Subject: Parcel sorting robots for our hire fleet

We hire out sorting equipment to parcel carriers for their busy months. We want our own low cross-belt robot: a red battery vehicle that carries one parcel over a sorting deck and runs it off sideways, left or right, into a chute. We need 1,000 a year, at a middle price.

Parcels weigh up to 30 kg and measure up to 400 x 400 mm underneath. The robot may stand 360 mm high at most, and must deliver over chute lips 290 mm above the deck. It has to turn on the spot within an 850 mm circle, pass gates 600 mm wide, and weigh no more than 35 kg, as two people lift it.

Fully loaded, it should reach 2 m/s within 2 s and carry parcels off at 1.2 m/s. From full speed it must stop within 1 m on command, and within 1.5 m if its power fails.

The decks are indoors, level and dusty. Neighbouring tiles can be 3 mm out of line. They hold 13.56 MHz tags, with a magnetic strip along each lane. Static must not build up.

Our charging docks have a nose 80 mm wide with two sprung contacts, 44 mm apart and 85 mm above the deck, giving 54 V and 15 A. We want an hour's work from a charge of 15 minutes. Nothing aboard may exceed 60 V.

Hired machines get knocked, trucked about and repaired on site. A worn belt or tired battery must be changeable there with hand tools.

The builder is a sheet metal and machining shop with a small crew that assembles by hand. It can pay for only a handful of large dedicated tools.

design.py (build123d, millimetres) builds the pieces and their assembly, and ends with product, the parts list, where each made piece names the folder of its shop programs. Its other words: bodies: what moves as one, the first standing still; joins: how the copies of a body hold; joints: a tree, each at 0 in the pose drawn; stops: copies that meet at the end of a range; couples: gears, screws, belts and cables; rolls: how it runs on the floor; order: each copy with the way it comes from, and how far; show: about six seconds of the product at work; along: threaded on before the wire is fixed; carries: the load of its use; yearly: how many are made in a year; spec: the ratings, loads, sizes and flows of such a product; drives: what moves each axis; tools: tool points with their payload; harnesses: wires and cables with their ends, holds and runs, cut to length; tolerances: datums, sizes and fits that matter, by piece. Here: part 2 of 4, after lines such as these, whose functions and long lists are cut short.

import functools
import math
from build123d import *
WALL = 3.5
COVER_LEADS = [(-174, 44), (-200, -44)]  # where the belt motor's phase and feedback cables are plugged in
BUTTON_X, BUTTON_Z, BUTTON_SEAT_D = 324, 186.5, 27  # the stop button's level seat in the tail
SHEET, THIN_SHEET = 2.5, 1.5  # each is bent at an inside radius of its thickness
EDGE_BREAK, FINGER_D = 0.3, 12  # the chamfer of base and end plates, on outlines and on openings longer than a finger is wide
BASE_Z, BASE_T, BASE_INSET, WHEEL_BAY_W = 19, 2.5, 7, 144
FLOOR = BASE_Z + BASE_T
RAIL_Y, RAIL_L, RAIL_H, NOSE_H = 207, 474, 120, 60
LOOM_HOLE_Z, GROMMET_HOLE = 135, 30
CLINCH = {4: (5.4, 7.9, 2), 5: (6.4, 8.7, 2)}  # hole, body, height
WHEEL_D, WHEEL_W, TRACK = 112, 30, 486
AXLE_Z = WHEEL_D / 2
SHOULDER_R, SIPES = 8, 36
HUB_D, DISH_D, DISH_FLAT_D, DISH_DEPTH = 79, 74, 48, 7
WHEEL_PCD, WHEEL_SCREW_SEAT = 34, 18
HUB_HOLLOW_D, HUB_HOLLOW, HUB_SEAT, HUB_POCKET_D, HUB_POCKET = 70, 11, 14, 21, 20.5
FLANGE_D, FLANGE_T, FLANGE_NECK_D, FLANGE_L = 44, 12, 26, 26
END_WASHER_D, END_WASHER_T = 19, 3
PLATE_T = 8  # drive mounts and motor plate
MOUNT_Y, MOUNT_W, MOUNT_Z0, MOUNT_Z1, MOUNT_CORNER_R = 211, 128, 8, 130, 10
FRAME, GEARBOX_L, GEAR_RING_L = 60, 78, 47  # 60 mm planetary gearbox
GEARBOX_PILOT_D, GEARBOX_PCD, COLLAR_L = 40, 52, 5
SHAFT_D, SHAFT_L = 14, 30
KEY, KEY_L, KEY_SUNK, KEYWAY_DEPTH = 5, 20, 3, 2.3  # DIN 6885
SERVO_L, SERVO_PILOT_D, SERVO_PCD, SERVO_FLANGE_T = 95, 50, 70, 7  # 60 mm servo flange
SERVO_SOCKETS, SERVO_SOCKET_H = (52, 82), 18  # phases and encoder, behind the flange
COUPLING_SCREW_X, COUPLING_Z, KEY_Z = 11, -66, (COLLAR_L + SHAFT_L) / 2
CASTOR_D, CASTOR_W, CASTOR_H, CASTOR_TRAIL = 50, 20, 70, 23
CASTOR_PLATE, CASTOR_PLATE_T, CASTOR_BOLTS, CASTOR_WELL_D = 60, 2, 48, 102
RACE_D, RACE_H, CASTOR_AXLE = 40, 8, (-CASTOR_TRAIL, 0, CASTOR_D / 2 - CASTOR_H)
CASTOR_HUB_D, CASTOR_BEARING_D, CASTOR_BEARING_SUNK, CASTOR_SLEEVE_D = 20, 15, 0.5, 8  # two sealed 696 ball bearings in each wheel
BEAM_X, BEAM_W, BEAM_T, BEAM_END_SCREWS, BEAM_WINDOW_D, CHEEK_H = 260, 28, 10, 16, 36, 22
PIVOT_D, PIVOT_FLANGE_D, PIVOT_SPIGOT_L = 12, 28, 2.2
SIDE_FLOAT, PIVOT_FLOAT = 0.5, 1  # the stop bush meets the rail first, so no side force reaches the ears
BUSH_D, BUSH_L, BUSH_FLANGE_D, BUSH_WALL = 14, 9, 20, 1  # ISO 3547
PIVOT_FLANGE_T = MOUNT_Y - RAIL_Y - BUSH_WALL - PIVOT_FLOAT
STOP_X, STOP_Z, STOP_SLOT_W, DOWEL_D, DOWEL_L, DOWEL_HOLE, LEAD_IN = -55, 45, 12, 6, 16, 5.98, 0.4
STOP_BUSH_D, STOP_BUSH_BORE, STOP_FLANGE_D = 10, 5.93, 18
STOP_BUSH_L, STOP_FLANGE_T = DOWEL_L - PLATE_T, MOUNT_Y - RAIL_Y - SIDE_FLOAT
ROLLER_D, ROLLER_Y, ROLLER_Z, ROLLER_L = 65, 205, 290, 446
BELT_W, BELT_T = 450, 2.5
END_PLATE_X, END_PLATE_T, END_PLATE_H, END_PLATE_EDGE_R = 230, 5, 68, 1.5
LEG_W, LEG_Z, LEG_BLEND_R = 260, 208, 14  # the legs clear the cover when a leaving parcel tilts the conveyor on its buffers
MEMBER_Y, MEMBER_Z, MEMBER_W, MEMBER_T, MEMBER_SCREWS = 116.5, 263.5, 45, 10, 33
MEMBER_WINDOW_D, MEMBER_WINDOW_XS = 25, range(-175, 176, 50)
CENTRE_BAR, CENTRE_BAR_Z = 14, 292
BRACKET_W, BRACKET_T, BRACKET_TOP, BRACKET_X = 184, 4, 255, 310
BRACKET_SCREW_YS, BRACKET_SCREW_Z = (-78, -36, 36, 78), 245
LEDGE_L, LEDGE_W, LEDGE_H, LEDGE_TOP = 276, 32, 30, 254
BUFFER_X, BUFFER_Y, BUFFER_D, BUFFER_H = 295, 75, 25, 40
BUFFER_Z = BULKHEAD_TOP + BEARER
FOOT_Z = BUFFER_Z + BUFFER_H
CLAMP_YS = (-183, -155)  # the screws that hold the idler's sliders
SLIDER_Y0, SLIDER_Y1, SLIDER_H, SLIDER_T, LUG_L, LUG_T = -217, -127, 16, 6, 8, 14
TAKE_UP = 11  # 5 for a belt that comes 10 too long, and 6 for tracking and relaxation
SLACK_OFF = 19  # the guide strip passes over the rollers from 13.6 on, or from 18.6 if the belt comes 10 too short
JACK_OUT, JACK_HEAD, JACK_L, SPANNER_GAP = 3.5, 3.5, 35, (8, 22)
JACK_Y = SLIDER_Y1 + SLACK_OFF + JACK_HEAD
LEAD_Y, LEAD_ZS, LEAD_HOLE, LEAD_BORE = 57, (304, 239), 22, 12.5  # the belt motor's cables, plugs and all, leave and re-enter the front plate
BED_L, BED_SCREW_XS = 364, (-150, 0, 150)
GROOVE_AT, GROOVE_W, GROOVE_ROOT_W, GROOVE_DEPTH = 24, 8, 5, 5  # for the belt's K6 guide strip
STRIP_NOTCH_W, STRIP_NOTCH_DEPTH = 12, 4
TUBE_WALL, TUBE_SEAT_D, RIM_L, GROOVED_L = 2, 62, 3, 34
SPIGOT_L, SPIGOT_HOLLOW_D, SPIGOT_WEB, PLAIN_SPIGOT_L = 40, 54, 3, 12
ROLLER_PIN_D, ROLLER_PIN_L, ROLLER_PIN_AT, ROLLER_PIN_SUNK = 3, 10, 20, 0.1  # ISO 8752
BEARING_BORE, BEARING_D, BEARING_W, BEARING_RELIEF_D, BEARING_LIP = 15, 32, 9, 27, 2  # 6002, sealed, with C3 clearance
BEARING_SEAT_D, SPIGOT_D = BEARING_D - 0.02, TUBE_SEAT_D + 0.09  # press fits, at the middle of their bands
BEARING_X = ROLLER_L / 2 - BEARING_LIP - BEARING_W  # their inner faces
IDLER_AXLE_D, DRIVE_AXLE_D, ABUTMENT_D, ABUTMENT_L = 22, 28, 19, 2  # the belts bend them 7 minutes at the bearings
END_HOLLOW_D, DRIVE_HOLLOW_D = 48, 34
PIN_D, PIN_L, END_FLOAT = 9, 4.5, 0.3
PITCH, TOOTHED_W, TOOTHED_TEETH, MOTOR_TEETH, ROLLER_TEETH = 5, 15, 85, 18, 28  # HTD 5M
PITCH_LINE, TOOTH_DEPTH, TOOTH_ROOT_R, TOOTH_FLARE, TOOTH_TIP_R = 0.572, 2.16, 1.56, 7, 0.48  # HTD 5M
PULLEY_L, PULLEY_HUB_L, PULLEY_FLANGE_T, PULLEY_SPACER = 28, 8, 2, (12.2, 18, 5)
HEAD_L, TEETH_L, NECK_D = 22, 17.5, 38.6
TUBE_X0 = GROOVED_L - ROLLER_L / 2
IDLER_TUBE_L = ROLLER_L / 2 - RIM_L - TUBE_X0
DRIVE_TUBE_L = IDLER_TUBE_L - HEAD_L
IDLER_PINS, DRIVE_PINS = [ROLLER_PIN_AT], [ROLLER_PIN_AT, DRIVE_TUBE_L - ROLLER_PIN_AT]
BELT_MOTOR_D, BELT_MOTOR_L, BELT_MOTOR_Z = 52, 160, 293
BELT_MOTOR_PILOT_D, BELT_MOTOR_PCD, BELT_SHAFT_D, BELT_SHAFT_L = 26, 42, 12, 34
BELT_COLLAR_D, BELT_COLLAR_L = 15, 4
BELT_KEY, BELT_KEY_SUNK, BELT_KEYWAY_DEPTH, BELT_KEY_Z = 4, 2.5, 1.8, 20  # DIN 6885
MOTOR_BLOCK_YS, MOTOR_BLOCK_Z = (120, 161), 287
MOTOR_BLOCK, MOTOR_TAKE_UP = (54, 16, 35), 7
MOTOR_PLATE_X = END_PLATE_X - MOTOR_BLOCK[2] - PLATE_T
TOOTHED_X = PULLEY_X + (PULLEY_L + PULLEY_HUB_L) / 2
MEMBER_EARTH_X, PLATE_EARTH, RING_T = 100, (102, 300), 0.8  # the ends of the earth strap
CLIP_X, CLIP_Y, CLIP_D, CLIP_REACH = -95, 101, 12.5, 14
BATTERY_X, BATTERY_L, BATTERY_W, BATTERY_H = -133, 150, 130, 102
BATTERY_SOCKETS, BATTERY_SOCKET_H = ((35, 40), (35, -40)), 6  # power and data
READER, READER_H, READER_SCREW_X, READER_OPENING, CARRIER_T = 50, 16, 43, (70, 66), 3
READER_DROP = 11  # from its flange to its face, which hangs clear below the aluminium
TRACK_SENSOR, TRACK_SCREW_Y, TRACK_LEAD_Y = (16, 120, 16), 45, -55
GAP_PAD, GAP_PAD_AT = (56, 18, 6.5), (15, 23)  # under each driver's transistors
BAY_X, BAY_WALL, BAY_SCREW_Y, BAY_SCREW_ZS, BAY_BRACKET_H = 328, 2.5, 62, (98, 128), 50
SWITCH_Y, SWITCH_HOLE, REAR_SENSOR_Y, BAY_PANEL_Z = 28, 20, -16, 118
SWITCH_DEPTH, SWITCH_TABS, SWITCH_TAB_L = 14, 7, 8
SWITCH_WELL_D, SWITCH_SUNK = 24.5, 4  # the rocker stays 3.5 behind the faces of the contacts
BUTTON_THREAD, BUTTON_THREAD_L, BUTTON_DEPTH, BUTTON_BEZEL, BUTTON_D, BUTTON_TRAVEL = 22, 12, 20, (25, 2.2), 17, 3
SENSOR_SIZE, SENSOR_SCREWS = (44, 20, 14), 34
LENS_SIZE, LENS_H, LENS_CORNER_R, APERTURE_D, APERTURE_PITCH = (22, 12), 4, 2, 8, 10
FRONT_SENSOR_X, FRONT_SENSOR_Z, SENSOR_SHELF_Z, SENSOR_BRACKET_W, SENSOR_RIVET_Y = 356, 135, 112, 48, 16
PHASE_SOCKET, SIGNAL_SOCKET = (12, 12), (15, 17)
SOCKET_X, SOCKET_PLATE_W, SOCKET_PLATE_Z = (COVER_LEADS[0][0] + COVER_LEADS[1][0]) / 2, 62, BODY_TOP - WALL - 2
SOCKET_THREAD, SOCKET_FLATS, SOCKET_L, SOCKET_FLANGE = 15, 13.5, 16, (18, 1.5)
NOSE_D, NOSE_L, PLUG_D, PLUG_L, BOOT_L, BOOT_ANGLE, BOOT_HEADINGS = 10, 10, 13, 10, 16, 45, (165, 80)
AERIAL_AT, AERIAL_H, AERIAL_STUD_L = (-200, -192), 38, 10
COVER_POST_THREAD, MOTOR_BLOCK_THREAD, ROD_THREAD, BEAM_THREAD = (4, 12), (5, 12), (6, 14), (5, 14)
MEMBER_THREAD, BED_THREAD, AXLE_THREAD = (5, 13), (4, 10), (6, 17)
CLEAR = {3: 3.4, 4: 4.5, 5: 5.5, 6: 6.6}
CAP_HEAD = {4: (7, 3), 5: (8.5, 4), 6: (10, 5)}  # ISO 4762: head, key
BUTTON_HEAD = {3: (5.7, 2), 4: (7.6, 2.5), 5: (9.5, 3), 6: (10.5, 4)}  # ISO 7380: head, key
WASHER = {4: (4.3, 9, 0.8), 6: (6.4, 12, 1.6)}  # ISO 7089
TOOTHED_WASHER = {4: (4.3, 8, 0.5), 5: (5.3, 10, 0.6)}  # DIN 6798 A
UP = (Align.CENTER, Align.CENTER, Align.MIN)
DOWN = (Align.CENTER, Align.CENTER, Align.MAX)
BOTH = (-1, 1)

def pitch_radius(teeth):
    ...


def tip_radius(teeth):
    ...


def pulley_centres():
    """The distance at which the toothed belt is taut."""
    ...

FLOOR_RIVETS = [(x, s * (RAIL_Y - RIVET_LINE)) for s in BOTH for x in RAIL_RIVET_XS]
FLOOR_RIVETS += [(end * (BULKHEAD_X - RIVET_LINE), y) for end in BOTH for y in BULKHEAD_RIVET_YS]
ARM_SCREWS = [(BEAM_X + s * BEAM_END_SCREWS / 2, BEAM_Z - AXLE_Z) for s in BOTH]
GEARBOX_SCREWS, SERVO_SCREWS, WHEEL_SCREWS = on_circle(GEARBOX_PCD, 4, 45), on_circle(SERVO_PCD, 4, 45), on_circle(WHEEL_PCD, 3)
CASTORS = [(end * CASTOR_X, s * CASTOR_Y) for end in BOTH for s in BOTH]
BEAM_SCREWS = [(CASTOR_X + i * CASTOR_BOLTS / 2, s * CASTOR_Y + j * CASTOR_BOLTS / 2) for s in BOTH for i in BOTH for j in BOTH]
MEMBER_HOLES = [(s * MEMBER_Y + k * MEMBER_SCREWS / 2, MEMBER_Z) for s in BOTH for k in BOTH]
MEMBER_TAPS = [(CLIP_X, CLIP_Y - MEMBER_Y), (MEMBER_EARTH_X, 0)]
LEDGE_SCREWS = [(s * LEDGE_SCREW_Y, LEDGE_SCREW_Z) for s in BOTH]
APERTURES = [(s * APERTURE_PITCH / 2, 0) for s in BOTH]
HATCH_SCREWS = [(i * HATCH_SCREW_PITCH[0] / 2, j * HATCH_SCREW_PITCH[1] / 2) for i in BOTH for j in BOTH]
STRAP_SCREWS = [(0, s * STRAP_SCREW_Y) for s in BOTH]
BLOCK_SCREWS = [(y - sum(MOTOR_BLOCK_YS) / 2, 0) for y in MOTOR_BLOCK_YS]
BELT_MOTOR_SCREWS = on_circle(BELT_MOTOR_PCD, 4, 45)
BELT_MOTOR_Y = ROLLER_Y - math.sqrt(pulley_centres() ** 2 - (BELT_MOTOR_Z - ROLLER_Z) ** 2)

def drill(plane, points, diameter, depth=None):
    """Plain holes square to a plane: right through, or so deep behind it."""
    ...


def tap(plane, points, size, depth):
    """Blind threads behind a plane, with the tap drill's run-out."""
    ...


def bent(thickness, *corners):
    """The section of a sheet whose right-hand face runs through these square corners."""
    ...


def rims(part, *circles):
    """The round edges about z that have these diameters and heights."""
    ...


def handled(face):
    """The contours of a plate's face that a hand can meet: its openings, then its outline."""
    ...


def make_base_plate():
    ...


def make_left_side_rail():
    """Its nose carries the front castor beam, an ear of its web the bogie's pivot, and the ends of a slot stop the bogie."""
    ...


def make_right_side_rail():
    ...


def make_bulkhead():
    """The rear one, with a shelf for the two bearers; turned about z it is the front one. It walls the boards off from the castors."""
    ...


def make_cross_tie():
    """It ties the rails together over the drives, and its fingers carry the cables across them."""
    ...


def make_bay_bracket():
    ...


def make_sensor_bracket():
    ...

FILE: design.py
def make_pivot_pin():
    """z = 0 lies on the rail, and z runs inward: a screw from there draws the flange against it."""
    tip = MOUNT_Y + PLATE_T - RAIL_Y + 2 * SIDE_FLOAT
    with BuildPart() as pin:
        with Locations((0, 0, PIVOT_SPIGOT_L)):
            Cylinder((PIVOT_D - 0.03) / 2, PIVOT_SPIGOT_L + tip, align=DOWN)  # f7
        Cylinder(PIVOT_FLANGE_D / 2, PIVOT_FLANGE_T, align=DOWN)
        chamfer(rims(pin, (PIVOT_D, -tip), (PIVOT_D, PIVOT_SPIGOT_L)), 0.5)
        Hole(6 / 2)  # M6
    return pin.part


def make_pivot_bush():
    with BuildPart() as bush:
        Cylinder(BUSH_D / 2, BUSH_L - BUSH_WALL, align=DOWN)
        chamfer(rims(bush, (BUSH_D, BUSH_WALL - BUSH_L)), 0.3)
        Cylinder(BUSH_FLANGE_D / 2, BUSH_WALL, align=UP)
        Hole(PIVOT_D / 2)
    return bush.part


def make_stop_bush():
    """Pressed on the dowel: its sleeve meets the ends of the rail's slot, and its flange passes the tyres' side force to the rail."""
    with BuildPart() as bush:
        Cylinder(STOP_FLANGE_D / 2, STOP_FLANGE_T, align=UP)
        Cylinder(STOP_BUSH_D / 2, STOP_BUSH_L, align=UP)
        Hole(STOP_BUSH_BORE / 2)
        chamfer(rims(bush, (STOP_BUSH_D, STOP_BUSH_L)), 0.5)
    return bush.part


def make_wheel_flange():
    with BuildPart() as flange:
        Cylinder(FLANGE_NECK_D / 2, FLANGE_L, align=UP)
        with Locations((0, 0, FLANGE_L)):
            Cylinder((FLANGE_D - 0.04) / 2, FLANGE_T, align=DOWN)  # the hub's pilot, with 0.04 of play
        Hole(SHAFT_D / 2)  # H7
        chamfer(rims(flange, (FLANGE_D, FLANGE_L), (FLANGE_NECK_D, 0), (SHAFT_D, 0), (SHAFT_D, FLANGE_L)), 0.5)
        with Locations(*WHEEL_SCREWS):
            Hole(5 / 2)
        Box(SHAFT_D / 2 + KEYWAY_DEPTH, KEY, FLANGE_L, align=(Align.MIN, Align.CENTER, Align.MIN), mode=Mode.SUBTRACT)
    return flange.part


def make_end_washer():
    return washer(CLEAR[5], END_WASHER_D, END_WASHER_T)


def make_wheel_hub():
    with BuildPart() as hub:
        Cylinder(HUB_D / 2, WHEEL_W, align=UP)
        for diameter, depth in ((HUB_HOLLOW_D, HUB_HOLLOW), (FLANGE_D, HUB_SEAT), (HUB_POCKET_D, HUB_POCKET)):
            Cylinder(diameter / 2, depth, align=UP, mode=Mode.SUBTRACT)
        with Locations((0, 0, WHEEL_W)):
            Cone(DISH_FLAT_D / 2, DISH_D / 2, DISH_DEPTH, align=DOWN, mode=Mode.SUBTRACT)
        chamfer(rims(hub, (HUB_HOLLOW_D, 0), (FLANGE_D, HUB_HOLLOW)), 0.5)
        add(drill(Plane.XY, WHEEL_SCREWS, CLEAR[5]), mode=Mode.SUBTRACT)
        add(drill(Plane.XY.offset(WHEEL_W), WHEEL_SCREWS, 10, WHEEL_W - WHEEL_SCREW_SEAT), mode=Mode.SUBTRACT)
    return hub.part


def make_tyre():
    """Rubber of 80 Shore A, vulcanised on the hub, with sipes in both shoulders."""
    r = WHEEL_D / 2
    with BuildPart() as sipes:
        with BuildSketch(Plane.XZ):
            for face, way in ((0, 1), (WHEEL_W, -1)):
                Polygon((r - SHOULDER_R, face - way), (r + 1, face - way), (r + 1, face + way * SHOULDER_R), align=None)
        extrude(amount=0.7, both=True)
    with BuildPart() as tyre:
        Cylinder(r, WHEEL_W, align=UP)
        fillet(tyre.edges().filter_by(GeomType.CIRCLE), SHOULDER_R)
        Hole(HUB_D / 2)
        with PolarLocations(0, SIPES, 180 / SIPES):
            add(sipes.part, mode=Mode.SUBTRACT)
    return tyre.part


def make_gearbox_housing():
    with BuildPart() as housing:
        Cylinder(GEARBOX_PILOT_D / 2 - 0.01, 3, align=UP)
        Cylinder(FRAME / 2 - 0.1, GEAR_RING_L, align=DOWN)
        with BuildSketch(Plane.XY.offset(-GEARBOX_L)):
            RectangleRounded(FRAME, FRAME, 4)
        extrude(amount=GEARBOX_L - GEAR_RING_L)
        with BuildSketch(Plane.XZ):  # output bearings, gear room, input bearing, coupling room, the motor's pilot
            Polygon((0, 3), (0, -GEARBOX_L), (SERVO_PILOT_D / 2, -GEARBOX_L), (SERVO_PILOT_D / 2, 4 - GEARBOX_L), (20, 4 - GEARBOX_L), (20, -56),
                    (10.05, -56), (10.05, -42), (24, -42), (24, -22), (8.55, -22), (8.55, 3), align=None)
        revolve(axis=Axis.Z, mode=Mode.SUBTRACT)
        add(drill(Plane.XY, GEARBOX_SCREWS, 5, 10), mode=Mode.SUBTRACT)
        add(drill(Plane.YX.offset(GEARBOX_L), SERVO_SCREWS, 5, 12), mode=Mode.SUBTRACT)
        add(drill(Plane.XZ, [(COUPLING_SCREW_X, COUPLING_Z)], 9, FRAME), mode=Mode.SUBTRACT)  # the key's way to the clamp screw
    return housing.part


def make_gearbox_output():
    with BuildPart() as output:
        with BuildSketch(Plane.XZ):  # planet carrier, bearing journal, shaft
            Polygon((0, -32), (22, -32), (22, -22.1), (8.5, -22.1), (8.5, COLLAR_L), (SHAFT_D / 2, COLLAR_L), (SHAFT_D / 2, SHAFT_L), (0, SHAFT_L), align=None)
        revolve(axis=Axis.Z)
        chamfer(rims(output, (SHAFT_D, SHAFT_L)), 0.5)
        with BuildSketch(Plane.YZ.offset(SHAFT_D / 2 - KEY_SUNK)):
            with Locations((0, KEY_Z)):
                SlotOverall(KEY_L, KEY, rotation=90)
        extrude(amount=KEY, mode=Mode.SUBTRACT)
        add(drill(Plane.XY.offset(SHAFT_L), [(0, 0)], 5, 12.5), mode=Mode.SUBTRACT)  # DIN 332 DR M5
    return output.part


def make_gearbox_input():
    """The sun gear's shaft, with a slit hub that clamps the motor shaft."""
    with BuildPart() as sun:
        with BuildSketch(Plane.XZ):
            Polygon((0, -47), (SHAFT_D / 2, -47), (SHAFT_D / 2, -72), (17, -72), (17, -60), (10, -60), (10, -42), (4, -42), (4, -32.5), (0, -32.5), align=None)
        revolve(axis=Axis.Z)
        with Locations((COUPLING_SCREW_X, 0, COUPLING_Z)):
            Box(14, 1.5, 18, mode=Mode.SUBTRACT)
        add(drill(Plane.XZ, [(COUPLING_SCREW_X, COUPLING_Z)], 4), mode=Mode.SUBTRACT)
        add(drill(Plane.XZ, [(COUPLING_SCREW_X, COUPLING_Z)], CLEAR[4], 20), mode=Mode.SUBTRACT)
        add(drill(Plane.XZ.offset(-5), [(COUPLING_SCREW_X, COUPLING_Z)], 7.5, 20), mode=Mode.SUBTRACT)
    return sun.part


def make_wheel_motor():
    """Stator, end shields and encoder cap; z = 0 is the flange."""
    with BuildPart() as motor:
        with BuildSketch():
            RectangleRounded(FRAME, FRAME, 4)
        extrude(amount=-SERVO_L)
        with BuildSketch(Plane.XY.offset(-SERVO_FLANGE_T)):
            with GridLocations(FRAME, FRAME, 2, 2):
                RectangleRounded(21, 21, 5)
        extrude(amount=-SERVO_L, mode=Mode.SUBTRACT)
        Cylinder(SERVO_PILOT_D / 2 - 0.01, 3, align=UP)
        with BuildSketch(Plane.XZ):
            Polygon((0, 3), (0, -84), (4.05, -84), (4.05, -62), (16.5, -62), (16.5, -14), (7.05, -14), (7.05, 3), align=None)
        revolve(axis=Axis.Z, mode=Mode.SUBTRACT)
        add(drill(Plane.XY, SERVO_SCREWS, CLEAR[5]), mode=Mode.SUBTRACT)
        for behind, size in zip(SERVO_SOCKETS, (PHASE_SOCKET, SIGNAL_SOCKET)):
            with Locations((0, (FRAME + SERVO_SOCKET_H) / 2, -behind)):
                Box(size[0] + 2, SERVO_SOCKET_H, size[1] + 2)
    return motor.part


def make_wheel_rotor():
    with BuildPart() as rotor:
        with BuildSketch(Plane.XZ):
            Polygon((0, -83), (4, -83), (4, -61.9), (16, -61.9), (16, -14.1), (SHAFT_D / 2, -14.1), (SHAFT_D / 2, SHAFT_L), (0, SHAFT_L), align=None)
        revolve(axis=Axis.Z)
        chamfer(rims(rotor, (SHAFT_D, SHAFT_L)), 0.5)
    return rotor.part


def parallel_key(size):
    with BuildPart() as key:
        with BuildSketch():
            SlotOverall(KEY_L, size)
        extrude(amount=size)
        chamfer(key.edges().filter_by(Axis.Z, reverse=True), 0.3)
    return key.part


# Castors and their beams


def castor_beam(reach):
    """As it lies at the rear, tapped in its ends at y = -reach and reach."""
    with BuildPart() as beam:
        with BuildSketch() as outline:
            with Locations((BEAM_X, 0)):
                Rectangle(BEAM_W, 2 * reach)
            with Locations(*CASTORS[2:]):
                Rectangle(CASTOR_PLATE + 6, CASTOR_PLATE + 6)
            fillet([v for v in outline.vertices() if abs(v.Y) < reach - 1], 6)
            for points, diameter in ((CASTORS[2:], BEAM_WINDOW_D), (BEAM_SCREWS, 6)):  # M6
                with Locations(*points):
                    Circle(diameter / 2, mode=Mode.SUBTRACT)
        extrude(amount=BEAM_T)
        for side in BOTH:
            face = Plane((0, side * reach, BEAM_T / 2), (1, 0, 0), (0, side, 0))
            add(tap(face, [(x, 0) for x, _ in ARM_SCREWS], *BEAM_THREAD), mode=Mode.SUBTRACT)
    return beam.part


def make_front_castor_beam():
    return castor_beam(RAIL_Y - SHEET)


def make_rear_castor_beam():
    return castor_beam(MOUNT_Y)


def make_castor_plate():
    with BuildPart() as plate:
        with BuildSketch():
            RectangleRounded(CASTOR_PLATE, CASTOR_PLATE, 5)
            with GridLocations(CASTOR_BOLTS, CASTOR_BOLTS, 2, 2):
                Circle(3.1, mode=Mode.SUBTRACT)
        extrude(amount=-CASTOR_PLATE_T)
        with BuildSketch(Plane.XZ):  # upper ball race and riveted king pin
            Polygon((0, -2), (0, -14), (3.6, -14), (5.8, -12.2), (4, -12.2), (4, -5.6), (18.4, -5.6), (14.4, -2), align=None)
        revolve(axis=Axis.Z)
        Cylinder(4.8, CASTOR_PLATE_T, mode=Mode.SUBTRACT)
    return plate.part


def make_castor_fork():
    top, inside = -CASTOR_PLATE_T - RACE_H, CASTOR_W + 5
    with BuildPart() as fork:
        with BuildSketch(Plane.YZ):
            with Locations((0, top - CASTOR_H)):
                RectangleRounded(inside + 4, 2 * CASTOR_H, 5)
                RectangleRounded(inside, 2 * CASTOR_H - 4, 3, mode=Mode.SUBTRACT)
        extrude(amount=CASTOR_D, both=True)
        with BuildSketch(Plane.XZ):
            with Locations(CASTOR_AXLE[::2]):
                Circle(7.8)
            with Locations((0, top - RACE_H / 2)):
                Rectangle(RACE_D, RACE_H)
            make_hull()
        extrude(amount=CASTOR_D, both=True, mode=Mode.INTERSECT)
        with Locations((0, 0, top)):
            Cone(RACE_D / 2, 18.4, RACE_H / 2, align=UP)  # lower ball race
            Cylinder(4.1, 3 * RACE_H, mode=Mode.SUBTRACT)
        with Locations(CASTOR_AXLE):
            Cylinder(3, inside + 13.6, rotation=(90, 0, 0))
        for side in BOTH:
            extrude(Plane(CASTOR_AXLE, (1, 0, 0), (0, side, 0)) * hexagon(9.6, inside / 2 + 2), amount=3.9)
    return fork.part


def make_castor_wheel():
    """The axle bolt clamps the inner rings of its bearings, through sleeves, between the fork's legs."""
    axle = Location(CASTOR_AXLE, (90, 0, 0))
    faces = [axle * Pos(0, 0, s * CASTOR_W / 2) for s in BOTH]
    with BuildPart() as wheel:
        with Locations(axle):
            Cylinder(CASTOR_D / 2, CASTOR_W)
        fillet(wheel.edges().filter_by(GeomType.CIRCLE), 3.2)
        with Locations(*faces):
            Cylinder(19, 1.2, mode=Mode.SUBTRACT)
            Cylinder(16.5, 12, mode=Mode.SUBTRACT)
        with Locations(axle):
            Cylinder(CASTOR_HUB_D / 2, CASTOR_W)
        with Locations(*faces):
            Cylinder(CASTOR_BEARING_D / 2, 2 * CASTOR_BEARING_SUNK, mode=Mode.SUBTRACT)
        with Locations(axle):
            Cylinder(CASTOR_SLEEVE_D / 2, CASTOR_W + 4.6)
            Cylinder(3.1, CASTOR_D, mode=Mode.SUBTRACT)
    return wheel.part


# Conveyor frame


def end_plate_blank(front):
    """Seen from the rear: x is the robot's y, and y its z."""
    with BuildPart() as plate:
        with BuildSketch() as outline:
            with Locations((0, ROLLER_Z)):
                SlotCenterToCenter(2 * ROLLER_Y, END_PLATE_H)
                Rectangle(LEG_W, ROLLER_Z - LEG_Z, align=(Align.CENTER, Align.MAX))
            fillet([v for v in outline.vertices() if abs(v.X) < ROLLER_Y - 1 and v.Y > LEG_Z + 1], LEG_BLEND_R)
            fillet(outline.vertices().group_by(Axis.Y)[0], 3)
            with Locations(((SLIDER_Y1 - ROLLER_Y - TAKE_UP) / 2, ROLLER_Z)):
                SlotCenterToCenter(SLIDER_Y1 + ROLLER_Y + TAKE_UP, CLEAR[6], mode=Mode.SUBTRACT)
            with Locations((JACK_Y, ROLLER_Z)):  # the window for the slider's lug, wider at the jack bolt's head
                for size in ((TAKE_UP + LUG_L + SLACK_OFF + JACK_HEAD + 1, SLIDER_H + 0.6), SPANNER_GAP):
                    RectangleRounded(*size, 1, align=(Align.MAX, Align.CENTER), mode=Mode.SUBTRACT)
            with Locations(*[(y, MOTOR_BLOCK_Z) for y in MOTOR_BLOCK_YS]):  # in the rear plate the motor's block slides here to tighten the toothed belt
                SlotCenterToCenter(MOTOR_TAKE_UP, CLEAR[5], mode=Mode.SUBTRACT)
            for points, diameter in (
                ([(ROLLER_Y, ROLLER_Z)], PIN_D),
                ([(0, CENTRE_BAR_Z)], CLEAR[6]),
                (MEMBER_HOLES, CLEAR[5]),
                ([(y, BRACKET_SCREW_Z) for y in BRACKET_SCREW_YS] + LEDGE_SCREWS, 4),  # M4
            ):
                with Locations(*points):
                    Circle(diameter / 2, mode=Mode.SUBTRACT)
            if front:
                with Locations(*[(LEAD_Y, z) for z in LEAD_ZS]):
                    Circle(LEAD_HOLE / 2, mode=Mode.SUBTRACT)
        extrude(amount=END_PLATE_T)
    return plate.part


def end_plate(front):
    outward = Axis((0, 0, 0), (0, 0, -1 if front else 1))
    with BuildPart() as plate:
        add(end_plate_blank(front))
        fillet(plate.faces().sort_by(outward)[-1].outer_wire().edges(), END_PLATE_EDGE_R)
        inner, outer = plate.faces().filter_by(Plane.XY).sort_by(outward)
        chamfer([e for wire in handled(inner) + handled(outer)[:-1] for e in wire.edges()], EDGE_BREAK)
    return plate.part


def make_front_end_plate():
    return end_plate(front=True)


def make_rear_end_plate():
    return end_plate(front=False)


def conveyor_bracket(cable_hole):
    x = END_PLATE_X + END_PLATE_T
    with BuildPart() as bracket:
        extrude(Plane.XZ * bent(BRACKET_T, (x, BRACKET_TOP), (x, FOOT_Z), (BRACKET_X, FOOT_Z)), amount=BRACKET_W / 2, both=True)
        fillet(bracket.edges().filter_by(Axis.Z).group_by(Axis.X)[-1], 12)
        fillet(bracket.edges().filter_by(Axis.X).group_by(Axis.Z)[-1], 3)
        add(drill(Plane.XY, [(BUFFER_X, s * BUFFER_Y) for s in BOTH], CLEAR[6]), mode=Mode.SUBTRACT)
        add(drill(Plane.YZ, [(y, BRACKET_SCREW_Z) for y in BRACKET_SCREW_YS], CLEAR[4]), mode=Mode.SUBTRACT)
        if cable_hole:
            add(drill(Plane.YZ, [(-LEAD_Y, LEAD_ZS[1])], LEAD_HOLE), mode=Mode.SUBTRACT)
    return bracket.part


def make_front_bracket():
    return conveyor_bracket(cable_hole=True)


def make_rear_bracket():
    return conveyor_bracket(cable_hole=False)


def make_belt_ledge():
    """It keeps the edge of the belt's lower run from sagging."""
    with BuildPart() as ledge:
        section = bent(THIN_SHEET, (END_PLATE_X, LEDGE_TOP - LEDGE_H), (END_PLATE_X, LEDGE_TOP), (END_PLATE_X - LEDGE_W, LEDGE_TOP))
        extrude(Plane.XZ * section, amount=LEG_W / 2, both=True)
        with BuildSketch(Plane.XY.offset(LEDGE_TOP)):
            with Locations((END_PLATE_X - LEDGE_W / 2 - 3, 0)):
                RectangleRounded(LEDGE_W - 6, LEDGE_L, 5)
        extrude(amount=-THIN_SHEET)
        add(drill(Plane.YZ, [(y, BRACKET_SCREW_Z) for y in BRACKET_SCREW_YS] + LEDGE_SCREWS, CLEAR[4]), mode=Mode.SUBTRACT)
        add(drill(Plane.YZ, [(-LEAD_Y, LEAD_ZS[1])], LEAD_HOLE), mode=Mode.SUBTRACT)
    return ledge.part


def bar_ends():
    return [Plane((end * END_PLATE_X, 0, 0), (0, 1, 0), (end, 0, 0)) for end in BOTH]


def make_cross_member():
    """The notches let the belt's guide strip pass, whichever way round it lies."""
    with BuildPart() as member:
        Box(2 * END_PLATE_X, MEMBER_W, MEMBER_T)
        with Locations(*[(end * (ROLLER_L / 2 - GROOVE_AT), 0, -MEMBER_T / 2) for end in BOTH]):
            Box(STRIP_NOTCH_W, MEMBER_W, STRIP_NOTCH_DEPTH, align=UP, mode=Mode.SUBTRACT)
        with Locations(*[(x, 0) for x in MEMBER_WINDOW_XS]):
            Hole(MEMBER_WINDOW_D / 2)
        for face in bar_ends():
            add(tap(face, [(s * MEMBER_SCREWS / 2, 0) for s in BOTH], *MEMBER_THREAD), mode=Mode.SUBTRACT)
        add(tap(Plane((0, MEMBER_W / 2, 0), (1, 0, 0), (0, 1, 0)), [(x, 0) for x in BED_SCREW_XS], *BED_THREAD), mode=Mode.SUBTRACT)
        add(drill(Plane.XY, MEMBER_TAPS, 4), mode=Mode.SUBTRACT)  # M4
    return member.part


def make_centre_bar():
    with BuildPart() as bar:
        Box(2 * END_PLATE_X, CENTRE_BAR, CENTRE_BAR)
        for face in bar_ends():
            add(tap(face, [(0, 0)], *AXLE_THREAD), mode=Mode.SUBTRACT)
    return bar.part


def make_slider_bed():
    """One half: screwed to a cross member, and standing on the centre bar."""
    side, top = MEMBER_Y + MEMBER_W / 2 + THIN_SHEET, ROLLER_Z + ROLLER_D / 2
    with BuildPart() as bed:
        section = bent(THIN_SHEET, (side, MEMBER_Z - MEMBER_T / 2), (side, top), (2, top), (2, CENTRE_BAR_Z + CENTRE_BAR / 2))
        extrude(Plane.YZ * section, amount=BED_L / 2, both=True)
        add(drill(Plane.XZ, [(x, MEMBER_Z) for x in BED_SCREW_XS], CLEAR[4]), mode=Mode.SUBTRACT)
    return bed.part


def make_tension_slider():
    """It carries one end of the idler's axle; z = 0 lies on the end plate, and the lug stands in its window."""
    with BuildPart() as slider:
        with Locations(((SLIDER_Y0 + SLIDER_Y1) / 2, 0, -SLIDER_T)):
            Box(SLIDER_Y1 - SLIDER_Y0, SLIDER_H, SLIDER_T, align=UP)
        with Locations((SLIDER_Y1 - LUG_L / 2, 0, -SLIDER_T)):
            Box(LUG_L, SLIDER_H, LUG_T, align=UP)
        add(drill(Plane.XY, [(-ROLLER_Y, 0)], PIN_D), mode=Mode.SUBTRACT)
        add(drill(Plane.XY, [(y, 0) for y in CLAMP_YS], 6), mode=Mode.SUBTRACT)  # M6
        add(drill(Plane.YZ, [(0, JACK_OUT)], 5), mode=Mode.SUBTRACT)  # M5
    return slider.part


# Rollers: each end has z = 0 at the tube's end, and z runs outward


def roller_end(outside, hollow, length=SPIGOT_L):
    """A spigot, pressed into the tube, then these corners (r, z). The bearing sits at the very tip, in an N6 seat, behind a lip."""
    spigot, seat, (rim, tip) = SPIGOT_D / 2, BEARING_SEAT_D / 2, outside[-1]
    lip, mouth = tip - BEARING_LIP, tip - BEARING_LIP - BEARING_W - 0.5
    inside = [(BEARING_RELIEF_D / 2, tip), (BEARING_RELIEF_D / 2, lip), (seat, lip), (seat, mouth), (hollow / 2, mouth)]
    overhung = mouth > 0  # the bearing stands outside the tube
    if overhung:
        inside += [(hollow / 2, -SPIGOT_WEB), (SPIGOT_HOLLOW_D / 2, -SPIGOT_WEB)]
    with BuildPart() as end:
        with BuildSketch(Plane.XZ):
            Polygon((spigot, -length), (spigot, 0), (ROLLER_D / 2, 0), *outside, *inside, (inside[-1][0], -length), align=None)
        revolve(axis=Axis.Z)
        chamfer(rims(end, (2 * spigot, -length), (2 * rim, tip)), 0.5)
        chamfer(rims(end, (BEARING_D, mouth)), LEAD_IN)
        if overhung:
            add(drill(Plane.YZ, [(0, -ROLLER_PIN_AT)], ROLLER_PIN_D), mode=Mode.SUBTRACT)
    return end.part


def make_grooved_end():
    r, z = ROLLER_D / 2, GROOVED_L - GROOVE_AT
    groove = [(r, z - GROOVE_W / 2), (r - GROOVE_DEPTH, z - GROOVE_ROOT_W / 2), (r - GROOVE_DEPTH, z + GROOVE_ROOT_W / 2), (r, z + GROOVE_W / 2)]
    return roller_end([*groove, (r, GROOVED_L)], END_HOLLOW_D)


def make_plain_end():
    return roller_end([(ROLLER_D / 2, RIM_L)], END_HOLLOW_D, PLAIN_SPIGOT_L)


def pulley_section(teeth):
    """HTD 5M: round roots, flared flanks and rounded tips. One gap lies on x."""
    tip = tip_radius(teeth)
    with BuildSketch() as gap:
        with BuildLine():
            root = CenterArc((tip - TOOTH_DEPTH + TOOTH_ROOT_R, 0), TOOTH_ROOT_R, 90 + TOOTH_FLARE, 180 - 2 * TOOTH_FLARE)
            flanks = [PolarLine(root @ end, TOOTH_DEPTH, way * TOOTH_FLARE) for end, way in ((0, 1), (1, -1))]
            Line(flanks[0] @ 1, flanks[1] @ 1)
        make_face()
    with BuildSketch() as section:
        Circle(tip)
        with PolarLocations(0, teeth):
            add(gap.sketch, mode=Mode.SUBTRACT)
        fillet([v for v in section.vertices() if math.hypot(v.X, v.Y) > tip - 0.01], TOOTH_TIP_R)
    return section.sketch


def drive_end_blank():
    head = tip_radius(ROLLER_TEETH)
    return roller_end([(ROLLER_D / 2, RIM_L), (head, RIM_L), (head, RIM_L + HEAD_L)], DRIVE_HOLLOW_D)


def make_drive_end():
    """The pulley's teeth are cut in its head, over the bearing, and run out in a neck. It has no flange, so it slides into the toothed belt."""
    with BuildPart() as end:
        add(drive_end_blank())
        with Locations((0, 0, RIM_L)):
            add(washer(NECK_D, ROLLER_D, HEAD_L - TEETH_L), mode=Mode.SUBTRACT)
        with BuildSketch(Plane.XY.offset(RIM_L + HEAD_L)):
            Circle(ROLLER_D / 2)
            add(pulley_section(ROLLER_TEETH), mode=Mode.SUBTRACT)
        extrude(amount=-TEETH_L, mode=Mode.SUBTRACT)
    return end.part


def roller_tube(length, rear_spigot, pins):
    with BuildPart() as tube:
        Cylinder(ROLLER_D / 2, length, align=UP)
        Hole(ROLLER_D / 2 - TUBE_WALL)
        for z, spigot in ((0, SPIGOT_L), (length, rear_spigot)):
            with Locations((0, 0, z)):
                Cylinder(TUBE_SEAT_D / 2, 2 * (spigot + 1), mode=Mode.SUBTRACT)
        chamfer(rims(tube, (TUBE_SEAT_D, 0), (TUBE_SEAT_D, length)), 0.5)
        add(drill(Plane.YZ, [(0, z) for z in pins], ROLLER_PIN_D), mode=Mode.SUBTRACT)
    return tube.part


def make_idler_tube():
    return roller_tube(IDLER_TUBE_L, PLAIN_SPIGOT_L, IDLER_PINS)


def make_drive_tube():
    return roller_tube(DRIVE_TUBE_L, SPIGOT_L, DRIVE_PINS)

def roller_axle(diameter, half):
    """z is the robot's x. The bearings' inner rings slide on up to its abutments; its pins sit in the frame with 0.05 of play."""
    between = 2 * BEARING_X - END_FLOAT
    with BuildPart() as axle:
        Cylinder((PIN_D - 0.05) / 2, 2 * (half + PIN_L))
        Cylinder((BEARING_BORE - 0.01) / 2, 2 * half)  # g6, as the load stands still on it
        with Locations((0, 0, -END_FLOAT / 2)):
            Cylinder(ABUTMENT_D / 2, between)
            Cylinder(diameter / 2, between - 2 * ABUTMENT_L)
        chamfer(rims(axle, *[(d, s * z) for s in BOTH for d, z in ((PIN_D, half + PIN_L), (BEARING_BORE, half))]), 0.5)
        for face in (Plane.XY, Plane.YX):
            add(tap(face.offset(half + PIN_L), [(0, 0)], *AXLE_THREAD), mode=Mode.SUBTRACT)
    return axle.part


def make_idler_axle():
    return roller_axle(IDLER_AXLE_D, END_PLATE_X - SLIDER_T)


def make_drive_axle():
    return roller_axle(DRIVE_AXLE_D, END_PLATE_X)


def make_bearing_inner():
    return washer(BEARING_BORE, 20.4, BEARING_W)


def make_bearing_outer():
    with BuildPart() as ring:
        add(washer(20.5, BEARING_D, BEARING_W))
        with Locations((0, 0, 0), (0, 0, BEARING_W)):
            Cylinder(BEARING_RELIEF_D / 2, 0.6, mode=Mode.SUBTRACT)  # the seals lie below the faces
        chamfer(rims(ring, (BEARING_D, 0), (BEARING_D, BEARING_W)), 0.3)
    return ring.part


def make_conveyor_belt():
    with BuildPart() as belt:
        with BuildSketch(Plane.YZ):
            SlotCenterToCenter(2 * ROLLER_Y, ROLLER_D + 2 * BELT_T)
            SlotCenterToCenter(2 * ROLLER_Y, ROLLER_D, mode=Mode.SUBTRACT)
        extrude(amount=BELT_W / 2, both=True)
        with BuildSketch(Plane.YZ.offset(GROOVE_AT - ROLLER_L / 2)):  # the guide strip, without its taper
            SlotCenterToCenter(2 * ROLLER_Y, ROLLER_D + BELT_T)
            SlotCenterToCenter(2 * ROLLER_Y, ROLLER_D - 2 * (GROOVE_DEPTH - 1), mode=Mode.SUBTRACT)
        extrude(amount=GROOVE_ROOT_W / 2, both=True)
    return belt.part


# Belt drive


def make_motor_plate():
    """Seen from the rear. Its block stands inside the loop of the toothed belt."""
    y, z, r = BELT_MOTOR_Y, BELT_MOTOR_Z, BELT_MOTOR_D / 2 - 3
    tip = MOTOR_BLOCK_YS[1] + 7
    with BuildPart() as plate:
        with BuildSketch() as outline:
            Polygon((y - r - 2, z - r), (tip, z - r), (tip, MOTOR_BLOCK_Z + 10), (y + r + 2, z + r), (y - r - 2, z + r), align=None)
            fillet(outline.vertices(), 5)
            with Locations((y, z)):
                Circle(BELT_MOTOR_PILOT_D / 2 + 0.2, mode=Mode.SUBTRACT)
                with Locations(*BELT_MOTOR_SCREWS):
                    Circle(CLEAR[4] / 2, mode=Mode.SUBTRACT)
            with Locations(*[(at, MOTOR_BLOCK_Z) for at in MOTOR_BLOCK_YS]):
                Circle(CLEAR[5] / 2, mode=Mode.SUBTRACT)
            with Locations(PLATE_EARTH):
                Circle(4 / 2, mode=Mode.SUBTRACT)  # M4
        extrude(amount=PLATE_T)
    return plate.part


def make_motor_block():
    """It bears on the motor plate and on the end plate with its whole faces."""
    with BuildPart() as block:
        Box(*MOTOR_BLOCK)
        for way in BOTH:
            face = Plane((0, 0, way * MOTOR_BLOCK[2] / 2), (1, 0, 0), (0, 0, way))
            add(tap(face, BLOCK_SCREWS, *MOTOR_BLOCK_THREAD), mode=Mode.SUBTRACT)
    return block.part


def make_belt_motor():
    """Planetary head, motor and encoder cap; z = 0 is its face."""
    with BuildPart() as motor:
        Cylinder(BELT_MOTOR_D / 2, BELT_MOTOR_L, align=DOWN)
        chamfer(motor.edges().filter_by(GeomType.CIRCLE), 1)
        with Locations((0, 0, -46), (0, 0, -138)):
            add(washer(BELT_MOTOR_D - 1.5, BELT_MOTOR_D + 1, 1), mode=Mode.SUBTRACT)
        Cylinder(BELT_MOTOR_PILOT_D / 2, 3, align=UP)
        add(drill(Plane.XY.offset(3), [(0, 0)], BELT_COLLAR_D + 0.1, 33), mode=Mode.SUBTRACT)
        add(drill(Plane.XY.offset(-20), [(0, 0)], 32, 10), mode=Mode.SUBTRACT)
        add(drill(Plane.XY, BELT_MOTOR_SCREWS, 4, 10), mode=Mode.SUBTRACT)
    return motor.part


def make_belt_motor_shaft():
    with BuildPart() as shaft:
        with Locations((0, 0, -29.9)):
            Cylinder(15, 9.8, align=UP)  # planet carrier
            Cylinder(BELT_COLLAR_D / 2, BELT_COLLAR_L + 29.9, align=UP)
            Cylinder(BELT_SHAFT_D / 2, BELT_SHAFT_L + 29.9, align=UP)
        chamfer(rims(shaft, (BELT_SHAFT_D, BELT_SHAFT_L)), 0.5)
        with BuildSketch(Plane.YZ.offset(BELT_SHAFT_D / 2 - BELT_KEY_SUNK)):
            with Locations((0, BELT_KEY_Z)):
                SlotOverall(KEY_L, BELT_KEY, rotation=90)
        extrude(amount=BELT_KEY, mode=Mode.SUBTRACT)
    return shaft.part


def make_motor_pulley():
    """The key carries the torque; the set screw over it holds the pulley against the spacer on the shaft's shoulder."""
    tip, bore = tip_radius(MOTOR_TEETH), BELT_SHAFT_D
    with BuildPart() as wheel:
        Cylinder(bore / 2 + 6, PULLEY_HUB_L, align=UP)
        with BuildSketch(Plane.XY.offset(PULLEY_HUB_L)):
            add(pulley_section(MOTOR_TEETH))
        extrude(amount=PULLEY_L - PULLEY_HUB_L)
        with Locations((0, 0, PULLEY_HUB_L), (0, 0, PULLEY_L - PULLEY_FLANGE_T)):
            Cylinder(tip + 2.7, PULLEY_FLANGE_T, align=UP)
        Hole(bore / 2)
        chamfer(rims(wheel, (bore, 0)), 0.5)
        Box(bore / 2 + BELT_KEYWAY_DEPTH, BELT_KEY, PULLEY_L, align=(Align.MIN, Align.CENTER, Align.MIN), mode=Mode.SUBTRACT)
        add(drill(Plane.YZ.offset(bore), [(0, PULLEY_HUB_L / 2)], 4, bore), mode=Mode.SUBTRACT)
    return wheel.part


def make_toothed_belt():
    """The motor's pulley is at the origin, the roller's along x. Teeth are drawn on the free runs only"""
    centres, small, large = pulley_centres(), pitch_radius(MOTOR_TEETH), pitch_radius(ROLLER_TEETH)
    lean = math.asin((large - small) / centres)
    with BuildPart() as belt:
        with BuildSketch():
            for out, mode in ((1.17, Mode.ADD), (-0.57, Mode.SUBTRACT)):
                a, b = [(x - (r + out) * math.sin(lean), (r + out) * math.cos(lean)) for x, r in ((0, small), (centres, large))]
                with BuildLine():
                    Line(a, b)
                    ThreePointArc(b, (centres + large + out, 0), (b[0], -b[1]))
                    Line((b[0], -b[1]), (a[0], -a[1]))
                    ThreePointArc((a[0], -a[1]), (-small - out, 0), a)
                make_face(mode=mode)
            along = [PITCH * k for k in range(3, int(centres / PITCH) - 2)]
            with Locations(*[Rot(0, 0, s * math.degrees(lean)) * Pos(u, s * (small - 1)) for s in BOTH for u in along]):
                Circle(1.5)
        extrude(amount=TOOTHED_W / 2, both=True)
    return belt.part


# Other bought units


def make_buffer_stud():
    with BuildPart() as plate:
        Cylinder(BUFFER_D / 2 - 0.3, 2, align=UP)
        Cylinder(6 / 2, 12, align=DOWN)
        chamfer(rims(plate, (6, -12)), 0.7)
    return plate.part


def make_buffer_rubber():
    with BuildPart() as rubber:
        with Locations((0, 0, 2)):
            Cylinder(BUFFER_D / 2, BUFFER_H - 4, align=UP)
        chamfer(rims(rubber, (BUFFER_D, BUFFER_H - 2)), 2.5)
        add(drill(Plane.XY.offset(BUFFER_H), [(0, 0)], 9.4, 10), mode=Mode.SUBTRACT)
    return rubber.part


def make_buffer_nut():
    with BuildPart() as plate:
        with Locations((0, 0, BUFFER_H)):
            Cylinder(BUFFER_D / 2 - 2.5, 2, align=DOWN)
            Cylinder(4.7, 10, align=DOWN)
            Cylinder(6 / 2, 9, align=DOWN, mode=Mode.SUBTRACT)
    return plate.part


def make_battery():
    with BuildPart() as pack:
        Box(BATTERY_L, BATTERY_W, BATTERY_H, align=UP)
        fillet(pack.edges(), 4)
        with Locations(*[(x, y, BATTERY_H) for x, y in BATTERY_SOCKETS]):
            Box(12, 20, BATTERY_SOCKET_H, align=UP)
    return pack.part


def make_tag_reader():
    with BuildPart() as reader:
        with BuildSketch():
            RectangleRounded(READER, READER, 6)
        extrude(amount=READER_H)
        fillet(reader.edges().group_by(Axis.Z)[-1], 2)
        with BuildSketch(Plane.XY.offset(READER_DROP)):
            SlotCenterToCenter(2 * READER_SCREW_X, 14)
            with GridLocations(2 * READER_SCREW_X, 0, 2, 1):
                Circle(CLEAR[4] / 2, mode=Mode.SUBTRACT)
        extrude(amount=3)
    return reader.part


def make_track_sensor():
    """A row of Hall elements: it finds the deck's magnetic strip through the aluminium floor."""
    with BuildPart() as sensor:
        Box(*TRACK_SENSOR, align=UP)
        fillet(sensor.edges().filter_by(Axis.Z), 2)
        add(drill(Plane.XY.offset(9), [(0, s * TRACK_SCREW_Y) for s in BOTH], 4, 9), mode=Mode.SUBTRACT)
    return sensor.part


def make_aerial():
    with BuildPart() as aerial:
        Cone(5.5, 4, AERIAL_H, align=UP)
        fillet(aerial.edges().group_by(Axis.Z)[-1], 2)
        extrude(hexagon(12, 0), amount=4)
        add(shank(6, AERIAL_STUD_L))
    return aerial.part


def make_distance_sensor():
    with BuildPart() as sensor:
        Box(*SENSOR_SIZE, align=DOWN)
        fillet(sensor.edges().filter_by(Axis.Z), 3)
        with BuildSketch():
            RectangleRounded(*LENS_SIZE, LENS_CORNER_R)
        extrude(amount=LENS_H)
        add(drill(Plane.XY.offset(LENS_H), APERTURES, APERTURE_D, 0.6), mode=Mode.SUBTRACT)
        add(drill(Plane.XY, [(s * SENSOR_SCREWS / 2, 0) for s in BOTH], 3, 8), mode=Mode.SUBTRACT)
    return sensor.part


def make_main_switch():
    r = SWITCH_HOLE / 2 - 0.15
    with BuildPart() as body:
        Cylinder(11.5, 2, align=UP)
        fillet(body.edges().group_by(Axis.Z)[-1], 1)
        Cylinder(r, SWITCH_DEPTH, align=DOWN)
        with BuildSketch(Plane.XZ):  # sprung wings
            Polygon((-r - 0.7, -BAY_WALL), (0.5 - r, 1 - SWITCH_DEPTH), (r - 0.5, 1 - SWITCH_DEPTH), (r + 0.7, -BAY_WALL), align=None)
        extrude(amount=2.5, both=True)
        Sphere(8.4, mode=Mode.SUBTRACT)
        with Locations(*[(0, s * SWITCH_TABS / 2, -SWITCH_DEPTH) for s in BOTH]):
            Box(4.8, 0.8, SWITCH_TAB_L, align=DOWN)
    return body.part


def make_switch_rocker():
    with BuildPart() as rocker:
        Sphere(8.3)
        with BuildSketch(Plane.YZ):
            Polygon((-9, -5.7), (9, -2.6), (9, 5.2), (-0.3, 1.8), (-9, 1.8), align=None)
        extrude(amount=9, both=True, mode=Mode.INTERSECT)
    return rocker.part


def make_stop_switch():
    """z = 0 is its seat; the socket for its lead is in its back."""
    bezel, height = BUTTON_BEZEL
    with BuildPart() as body:
        Cylinder(bezel / 2, height, align=UP)
        chamfer(rims(body, BUTTON_BEZEL), 0.8)
        Cylinder(BUTTON_THREAD / 2, BUTTON_THREAD_L, align=DOWN)
        Cylinder(BUTTON_THREAD / 2 - 1, BUTTON_DEPTH, align=DOWN)
        with Locations((0, 0, -BUTTON_TRAVEL)):
            Cylinder(BUTTON_D / 2 + 0.1, BUTTON_TRAVEL + height, align=UP, mode=Mode.SUBTRACT)
    return body.part


def make_stop_button():
    with BuildPart() as button:
        Cylinder(BUTTON_D / 2, BUTTON_BEZEL[1] + 1.5, align=UP)
        fillet(button.edges().sort_by(Axis.Z)[-1], 0.8)
    return button.part


def socket_section(play):
    """Two flats keep a socket from turning in its hole."""
    with BuildSketch() as section:
        Circle((SOCKET_THREAD + play) / 2)
        Rectangle(SOCKET_FLATS + play, 2 * SOCKET_THREAD, mode=Mode.INTERSECT)
    return section.sketch


def conveyor_socket():
    """z = 0 is its mouth; the plug's latch catches in the groove."""
    flange, thickness = SOCKET_FLANGE
    with BuildPart() as socket:
        Cylinder(flange / 2, thickness, align=DOWN)
        extrude(socket_section(0), amount=-SOCKET_L)
        Cylinder(NOSE_D / 2 + 0.05, NOSE_L + 0.5, align=DOWN, mode=Mode.SUBTRACT)
        with Locations((0, 0, -NOSE_L / 2)):
            Cylinder(NOSE_D / 2 + 0.6, 3, align=DOWN, mode=Mode.SUBTRACT)
        chamfer(rims(socket, (NOSE_D + 0.1, 0)), 0.5)
    return socket.part


def conveyor_plug():
    """A push-pull plug with a slanted, moulded boot; z = 0 is the socket's mouth."""
    r = NOSE_D / 2
    with BuildPart() as body:
        with BuildSketch(Plane.XZ):  # the nose with its sprung latch
            Polygon((r, 0), (r - 0.7, 0), (r - 0.7, -NOSE_L), (r, -NOSE_L), (r, -NOSE_L / 2 - 2.5), (r + 0.45, -NOSE_L / 2), (r, -NOSE_L / 2), align=None)
        revolve(axis=Axis.Z)
        with PolarLocations(r, 4):
            Box(3, 2, NOSE_L, align=DOWN, mode=Mode.SUBTRACT)
        Cylinder(PLUG_D / 2, PLUG_L, align=UP)
        with Locations(BOOT):
            Sphere(PLUG_D / 2 - 0.5)
            Cone(PLUG_D / 2 - 1, 4, BOOT_L, align=UP)
    return body.part


def grommet(panel):
    """Its tapered lip is pushed through the hole; z = 0 is the panel's outer face."""
    r = GROMMET_HOLE / 2
    with BuildPart() as ring:
        with BuildSketch(Plane.XZ) as section:
            Polygon((r - 4, 2), (r - 4, -panel - 2), (r - 0.5, -panel - 2), (r + 1.2, -panel - 0.4), (r + 1.2, -panel), (r, -panel), (r, 0), (r + 3, 0), (r + 3, 2), align=None)
            fillet(section.vertices().group_by(Axis.Y)[-1], 1.2)
        revolve(axis=Axis.Z)
    return ring.part


def make_cover_grommet():
    """Its flange lies on the socket plate, and shuts the hole round a socket."""
    return grommet(WALL)


def cable_bush(panel):
    """A split strain relief bush; z = 0 is the panel's outer face."""
    r, bore, wall = LEAD_HOLE / 2 - 0.1, LEAD_BORE / 2, 1.3
    with BuildPart() as bush:
        with BuildSketch(Plane.XZ):
            Polygon((bore, 1.5), (bore, -5), (bore + wall, -5), (bore + wall, 0), (r - wall, 0), (r - wall, -panel - 2), (r - 0.3, -panel - 2),
                    (r + 0.5, -panel), (r, -panel), (r, 0), (r + 1.6, 0), (r + 1.2, 1.5), align=None)
        revolve(axis=Axis.Z)
        Box(LEAD_HOLE, 3.5, 3 * LEAD_HOLE, align=(Align.MIN, Align.CENTER, Align.CENTER), mode=Mode.SUBTRACT)
    return bush.part


def make_cable_clip():
    """A nylon P-clip: the screw is at the origin, the cable runs along x."""
    with BuildPart() as clip:
        with BuildSketch(Plane.YZ):
            with Locations((-CLIP_REACH, 0)):
                Rectangle(CLIP_REACH + 5, 2.4, align=(Align.MIN, Align.MIN))
            with Locations((-CLIP_REACH, CLIP_D / 2 + 1.2)):
                Circle(CLIP_D / 2 + 1.2)
                Circle(CLIP_D / 2, mode=Mode.SUBTRACT)
        extrude(amount=5, both=True)
        Hole(2.2)
    return clip.part


def make_gap_pad():
    with BuildPart() as pad:
        Box(*GAP_PAD, align=UP)
    return pad.part


# Fasteners


def hexagon(across, z):
    with BuildSketch(Plane.XY.offset(z)) as outline:
        RegularPolygon(across / 2, 6, major_radius=False)
    return outline.sketch


def shank(size, length):
    with BuildPart() as rod:
        Cylinder(size / 2, length, align=DOWN)
        chamfer(rims(rod, (size, -length)), 0.12 * size)
    return rod.part


@functools.cache
def cap_screw(size, length):
    head, key = CAP_HEAD[size]
    with BuildPart() as screw:
        add(shank(size, length))
        Cylinder(head / 2, size, align=UP)
        chamfer(rims(screw, (head, size)), size / 12)
        extrude(hexagon(key, size), amount=-0.55 * size, mode=Mode.SUBTRACT)
    return screw.part


@functools.cache
def button_screw(size, length):
    (head, key), height = BUTTON_HEAD[size], 0.55 * size
    with BuildPart() as screw:
        with BuildSketch(Plane.XZ):
            with BuildLine():
                Polyline((0.62 * key, height), (0, height), (0, 0), (head / 2, 0), (head / 2, 0.15 * height))
                RadiusArc((0.62 * key, height), (head / 2, 0.15 * height), 0.6 * head)
            make_face()
        revolve(axis=Axis.Z)
        add(shank(size, length))
        extrude(hexagon(key, height), amount=-0.6 * height, mode=Mode.SUBTRACT)
    return screw.part


@functools.cache
def sunk_screw(size, length):
    with BuildPart() as screw:
        add(shank(size, length))
        Cone(size / 2, 1.12 * size, 0.62 * size, align=DOWN)
        extrude(hexagon(BUTTON_HEAD[size][1], 0), amount=-0.44 * size, mode=Mode.SUBTRACT)
    return screw.part


@functools.cache
def set_screw(size, length):
    with BuildPart() as screw:
        add(shank(size, length))
        extrude(hexagon(size / 2, 0), amount=-size / 2, mode=Mode.SUBTRACT)
    return screw.part


def make_jack_bolt():
    with BuildPart() as bolt:
        add(shank(5, JACK_L))
        extrude(hexagon(8, 0), amount=JACK_HEAD)
    return bolt.part


@functools.cache
def nut(size, across, height):
    with BuildPart() as body:
        extrude(hexagon(across, 0), amount=height)
        Hole(size / 2)
    return body.part


@functools.cache
def washer(bore, outside, thickness):
    with BuildPart() as ring:
        Cylinder(outside / 2, thickness, align=UP)
        Hole(bore / 2)
    return ring.part


@functools.cache
def toothed_washer(size):
    """As pressed flat. Its teeth bite through to bare metal."""
    bore, outside, thickness = TOOTHED_WASHER[size]
    with BuildPart() as ring:
        add(washer(bore, outside, thickness))
        with PolarLocations(outside / 2, 11):
            Box((outside - bore) / 2, 0.4, thickness, align=UP, mode=Mode.SUBTRACT)
    return ring.part


@functools.cache
def clinch_nut(size):
    hole, body, height = CLINCH[size]
    with BuildPart() as pressed:
        Cylinder(body / 2, height, align=UP)
        Cylinder(hole / 2, 0.9, align=DOWN)
        Hole(size / 2)
    return pressed.part


def make_dowel():
    with BuildPart() as pin:
        Cylinder(DOWEL_D / 2, DOWEL_L, align=UP)
        chamfer(pin.edges().filter_by(GeomType.CIRCLE), 0.5)
    return pin.part


def make_roller_pin():
    with BuildPart() as pin:
        Cylinder(ROLLER_PIN_D / 2, ROLLER_PIN_L, align=DOWN)
        chamfer(pin.edges().filter_by(GeomType.CIRCLE), 0.3)
        Hole(ROLLER_PIN_D / 2 - 0.6)
        Box(ROLLER_PIN_D, 0.36, ROLLER_PIN_L, align=(Align.MIN, Align.CENTER, Align.MAX), mode=Mode.SUBTRACT)
    return pin.part


def make_rivet(grip=2 * SHEET):
    """As set through two sheets, with the rest of its mandrel."""
    with BuildPart() as rivet:
        with BuildSketch(Plane.XZ):
            Polygon((0, 0.5), (0, -grip - 5), (1.8, -grip - 5), (2.9, -grip - 1.6), (2.7, -grip), (2, -grip), (2, 0), (4.2, 0), (4.2, 0.6), (2.7, 1.4), (1.2, 1.7), (1.2, 0.5), align=None)
        revolve(axis=Axis.Z)
    return rivet.part


# Places


def facing(point, way, across=None):
    """A place whose z points this way."""
    return Location(Plane(point, x_dir=across or ((0, 1, 0) if way[0] else (1, 0, 0)), z_dir=way))


def each(piece, places):
    return [place * piece for place in places]


ABOVE, BELOW, FRONT, REAR, LEFT, RIGHT = (0, 0, 1), (0, 0, -1), (-1, 0, 0), (1, 0, 0), (0, -1, 0), (0, 1, 0)
AS_DRAWN, TURNED = Location(), Rot(0, 0, 180)
DRIVES = [turn * facing((0, -MOUNT_Y, AXLE_Z), LEFT) for turn in (AS_DRAWN, TURNED)]
HUB_AT = (TRACK - WHEEL_W) / 2 - MOUNT_Y
ROLLERS = IDLER, DRIVE_ROLLER = [facing((0, s * ROLLER_Y, ROLLER_Z), REAR, ABOVE) for s in BOTH]
BEARINGS = [roller * Pos(0, 0, z) for roller in ROLLERS for z in (-BEARING_X - BEARING_W, BEARING_X - END_FLOAT)]
BELT_MOTOR = facing((0, BELT_MOTOR_Y, BELT_MOTOR_Z), REAR, ABOVE)
TOOTHED_BELT = facing((TOOTHED_X, BELT_MOTOR_Y, BELT_MOTOR_Z), REAR, (0, ROLLER_Y - BELT_MOTOR_Y, ROLLER_Z - BELT_MOTOR_Z))
BUFFERS = [Pos(end * BUFFER_X, s * BUFFER_Y, BUFFER_Z) for end in BOTH for s in BOTH]
SENSORS = [facing((-FRONT_SENSOR_X, 0, FRONT_SENSOR_Z), FRONT), facing((BAY_X, REAR_SENSOR_Y, BAY_PANEL_Z), REAR)]
SWITCH = facing((BAY_X + BAY_WALL - SWITCH_SUNK, SWITCH_Y, BAY_PANEL_Z), REAR)
STOP_SWITCH = Pos(BUTTON_X, 0, BUTTON_Z)
SOCKETS = [Pos(x, y, SOCKET_PLATE_Z + SOCKET_FLANGE[1]) for x, y in COVER_LEADS]
PLUGS = [at * Rot(0, 0, heading) for at, heading in zip(SOCKETS, BOOT_HEADINGS)]
BOOT = Location((0, 0, PLUG_L), (0, BOOT_ANGLE, 0))
EARTH_POINTS = [facing((MEMBER_EARTH_X, MEMBER_Y, MEMBER_Z + MEMBER_T / 2), ABOVE), facing((MOTOR_PLATE_X, *PLATE_EARTH), FRONT)]
ROLLER_PINS = [roller * facing((s * (ROLLER_D / 2 - ROLLER_PIN_SUNK), 0, TUBE_X0 + z), (s, 0, 0), ABOVE)
               for roller, pins in zip(ROLLERS, (IDLER_PINS, DRIVE_PINS)) for z in pins for s in BOTH]
PLATE_FACE = END_PLATE_X + END_PLATE_T
TIE_Z = FLOOR + RAIL_H + SHEET
TERMINAL_X = BAY_X - WASHER[4][2] - 3.2  # each ring terminal lies between two nuts


def on_drives(z, points=((0, 0),), way=ABOVE):
    return [drive * facing((x, y, z), way) for drive in DRIVES for x, y in points]


def on_sides(y, points, way=1):
    """Like places, measured from the axle, on the left and then the right side."""
    return [facing((x, side * y, AXLE_Z + z), (0, side * way, 0)) for side in BOTH for x, z in points]


def on_plates(x, points, way=1):
    """Like places on the front and then the rear end plate."""
    return [facing((end * x, y, z), (end * way, 0, 0)) for end in BOTH for y, z in points]


def level(z, points, way=ABOVE):
    return [facing((p[0], p[1], z), way) for p in points]


if __name__ == "__main__":
    axle_ends = [(s * ROLLER_Y, ROLLER_Z) for s in BOTH]
    clamps = [(y, ROLLER_Z) for y in CLAMP_YS]
    bracket_holes = [(y, BRACKET_SCREW_Z) for y in BRACKET_SCREW_YS]
    strap_holes, hatch_holes = [[(BATTERY_X + x, y) for x, y in points] for points in (STRAP_SCREWS, HATCH_SCREWS)]
    reader_holes = [(s * READER_SCREW_X, 0) for s in BOTH]
    motor_holes = [BELT_MOTOR * Pos(x, y, MOTOR_PLATE_X + PLATE_T) for x, y in BELT_MOTOR_SCREWS]
    block_holes = [facing((PLATE_FACE, y, MOTOR_BLOCK_Z), REAR) for y in MOTOR_BLOCK_YS]
    bed_holes = [facing((x, s * (MEMBER_Y + MEMBER_W / 2 + THIN_SHEET), MEMBER_Z), (0, s, 0)) for s in BOTH for x in BED_SCREW_XS]
    key_seat = BELT_SHAFT_D / 2 - BELT_KEY_SUNK
    assembly = Compound(children=[
        make_base_plate(),  # Base plate-1
        make_left_side_rail(),  # Left side rail-1
        make_right_side_rail(),  # Right side rail-1
        *each(make_bulkhead(), (TURNED, AS_DRAWN)),  # Bulkhead
        Pos(0, 0, TIE_Z - SHEET) * make_cross_tie(),  # Cross tie-1
        *each(make_bay_bracket(), [Pos(0, 0, sum(BAY_SCREW_ZS) / 2) * Rot(a, 0, 0) for a in (180, 0)]),  # Bay bracket
        TURNED * make_sensor_bracket(),  # Sensor bracket-1
        *each(make_rivet(BASE_T + SHEET), level(BASE_Z, FLOOR_RIVETS, BELOW)),  # Floor rivet
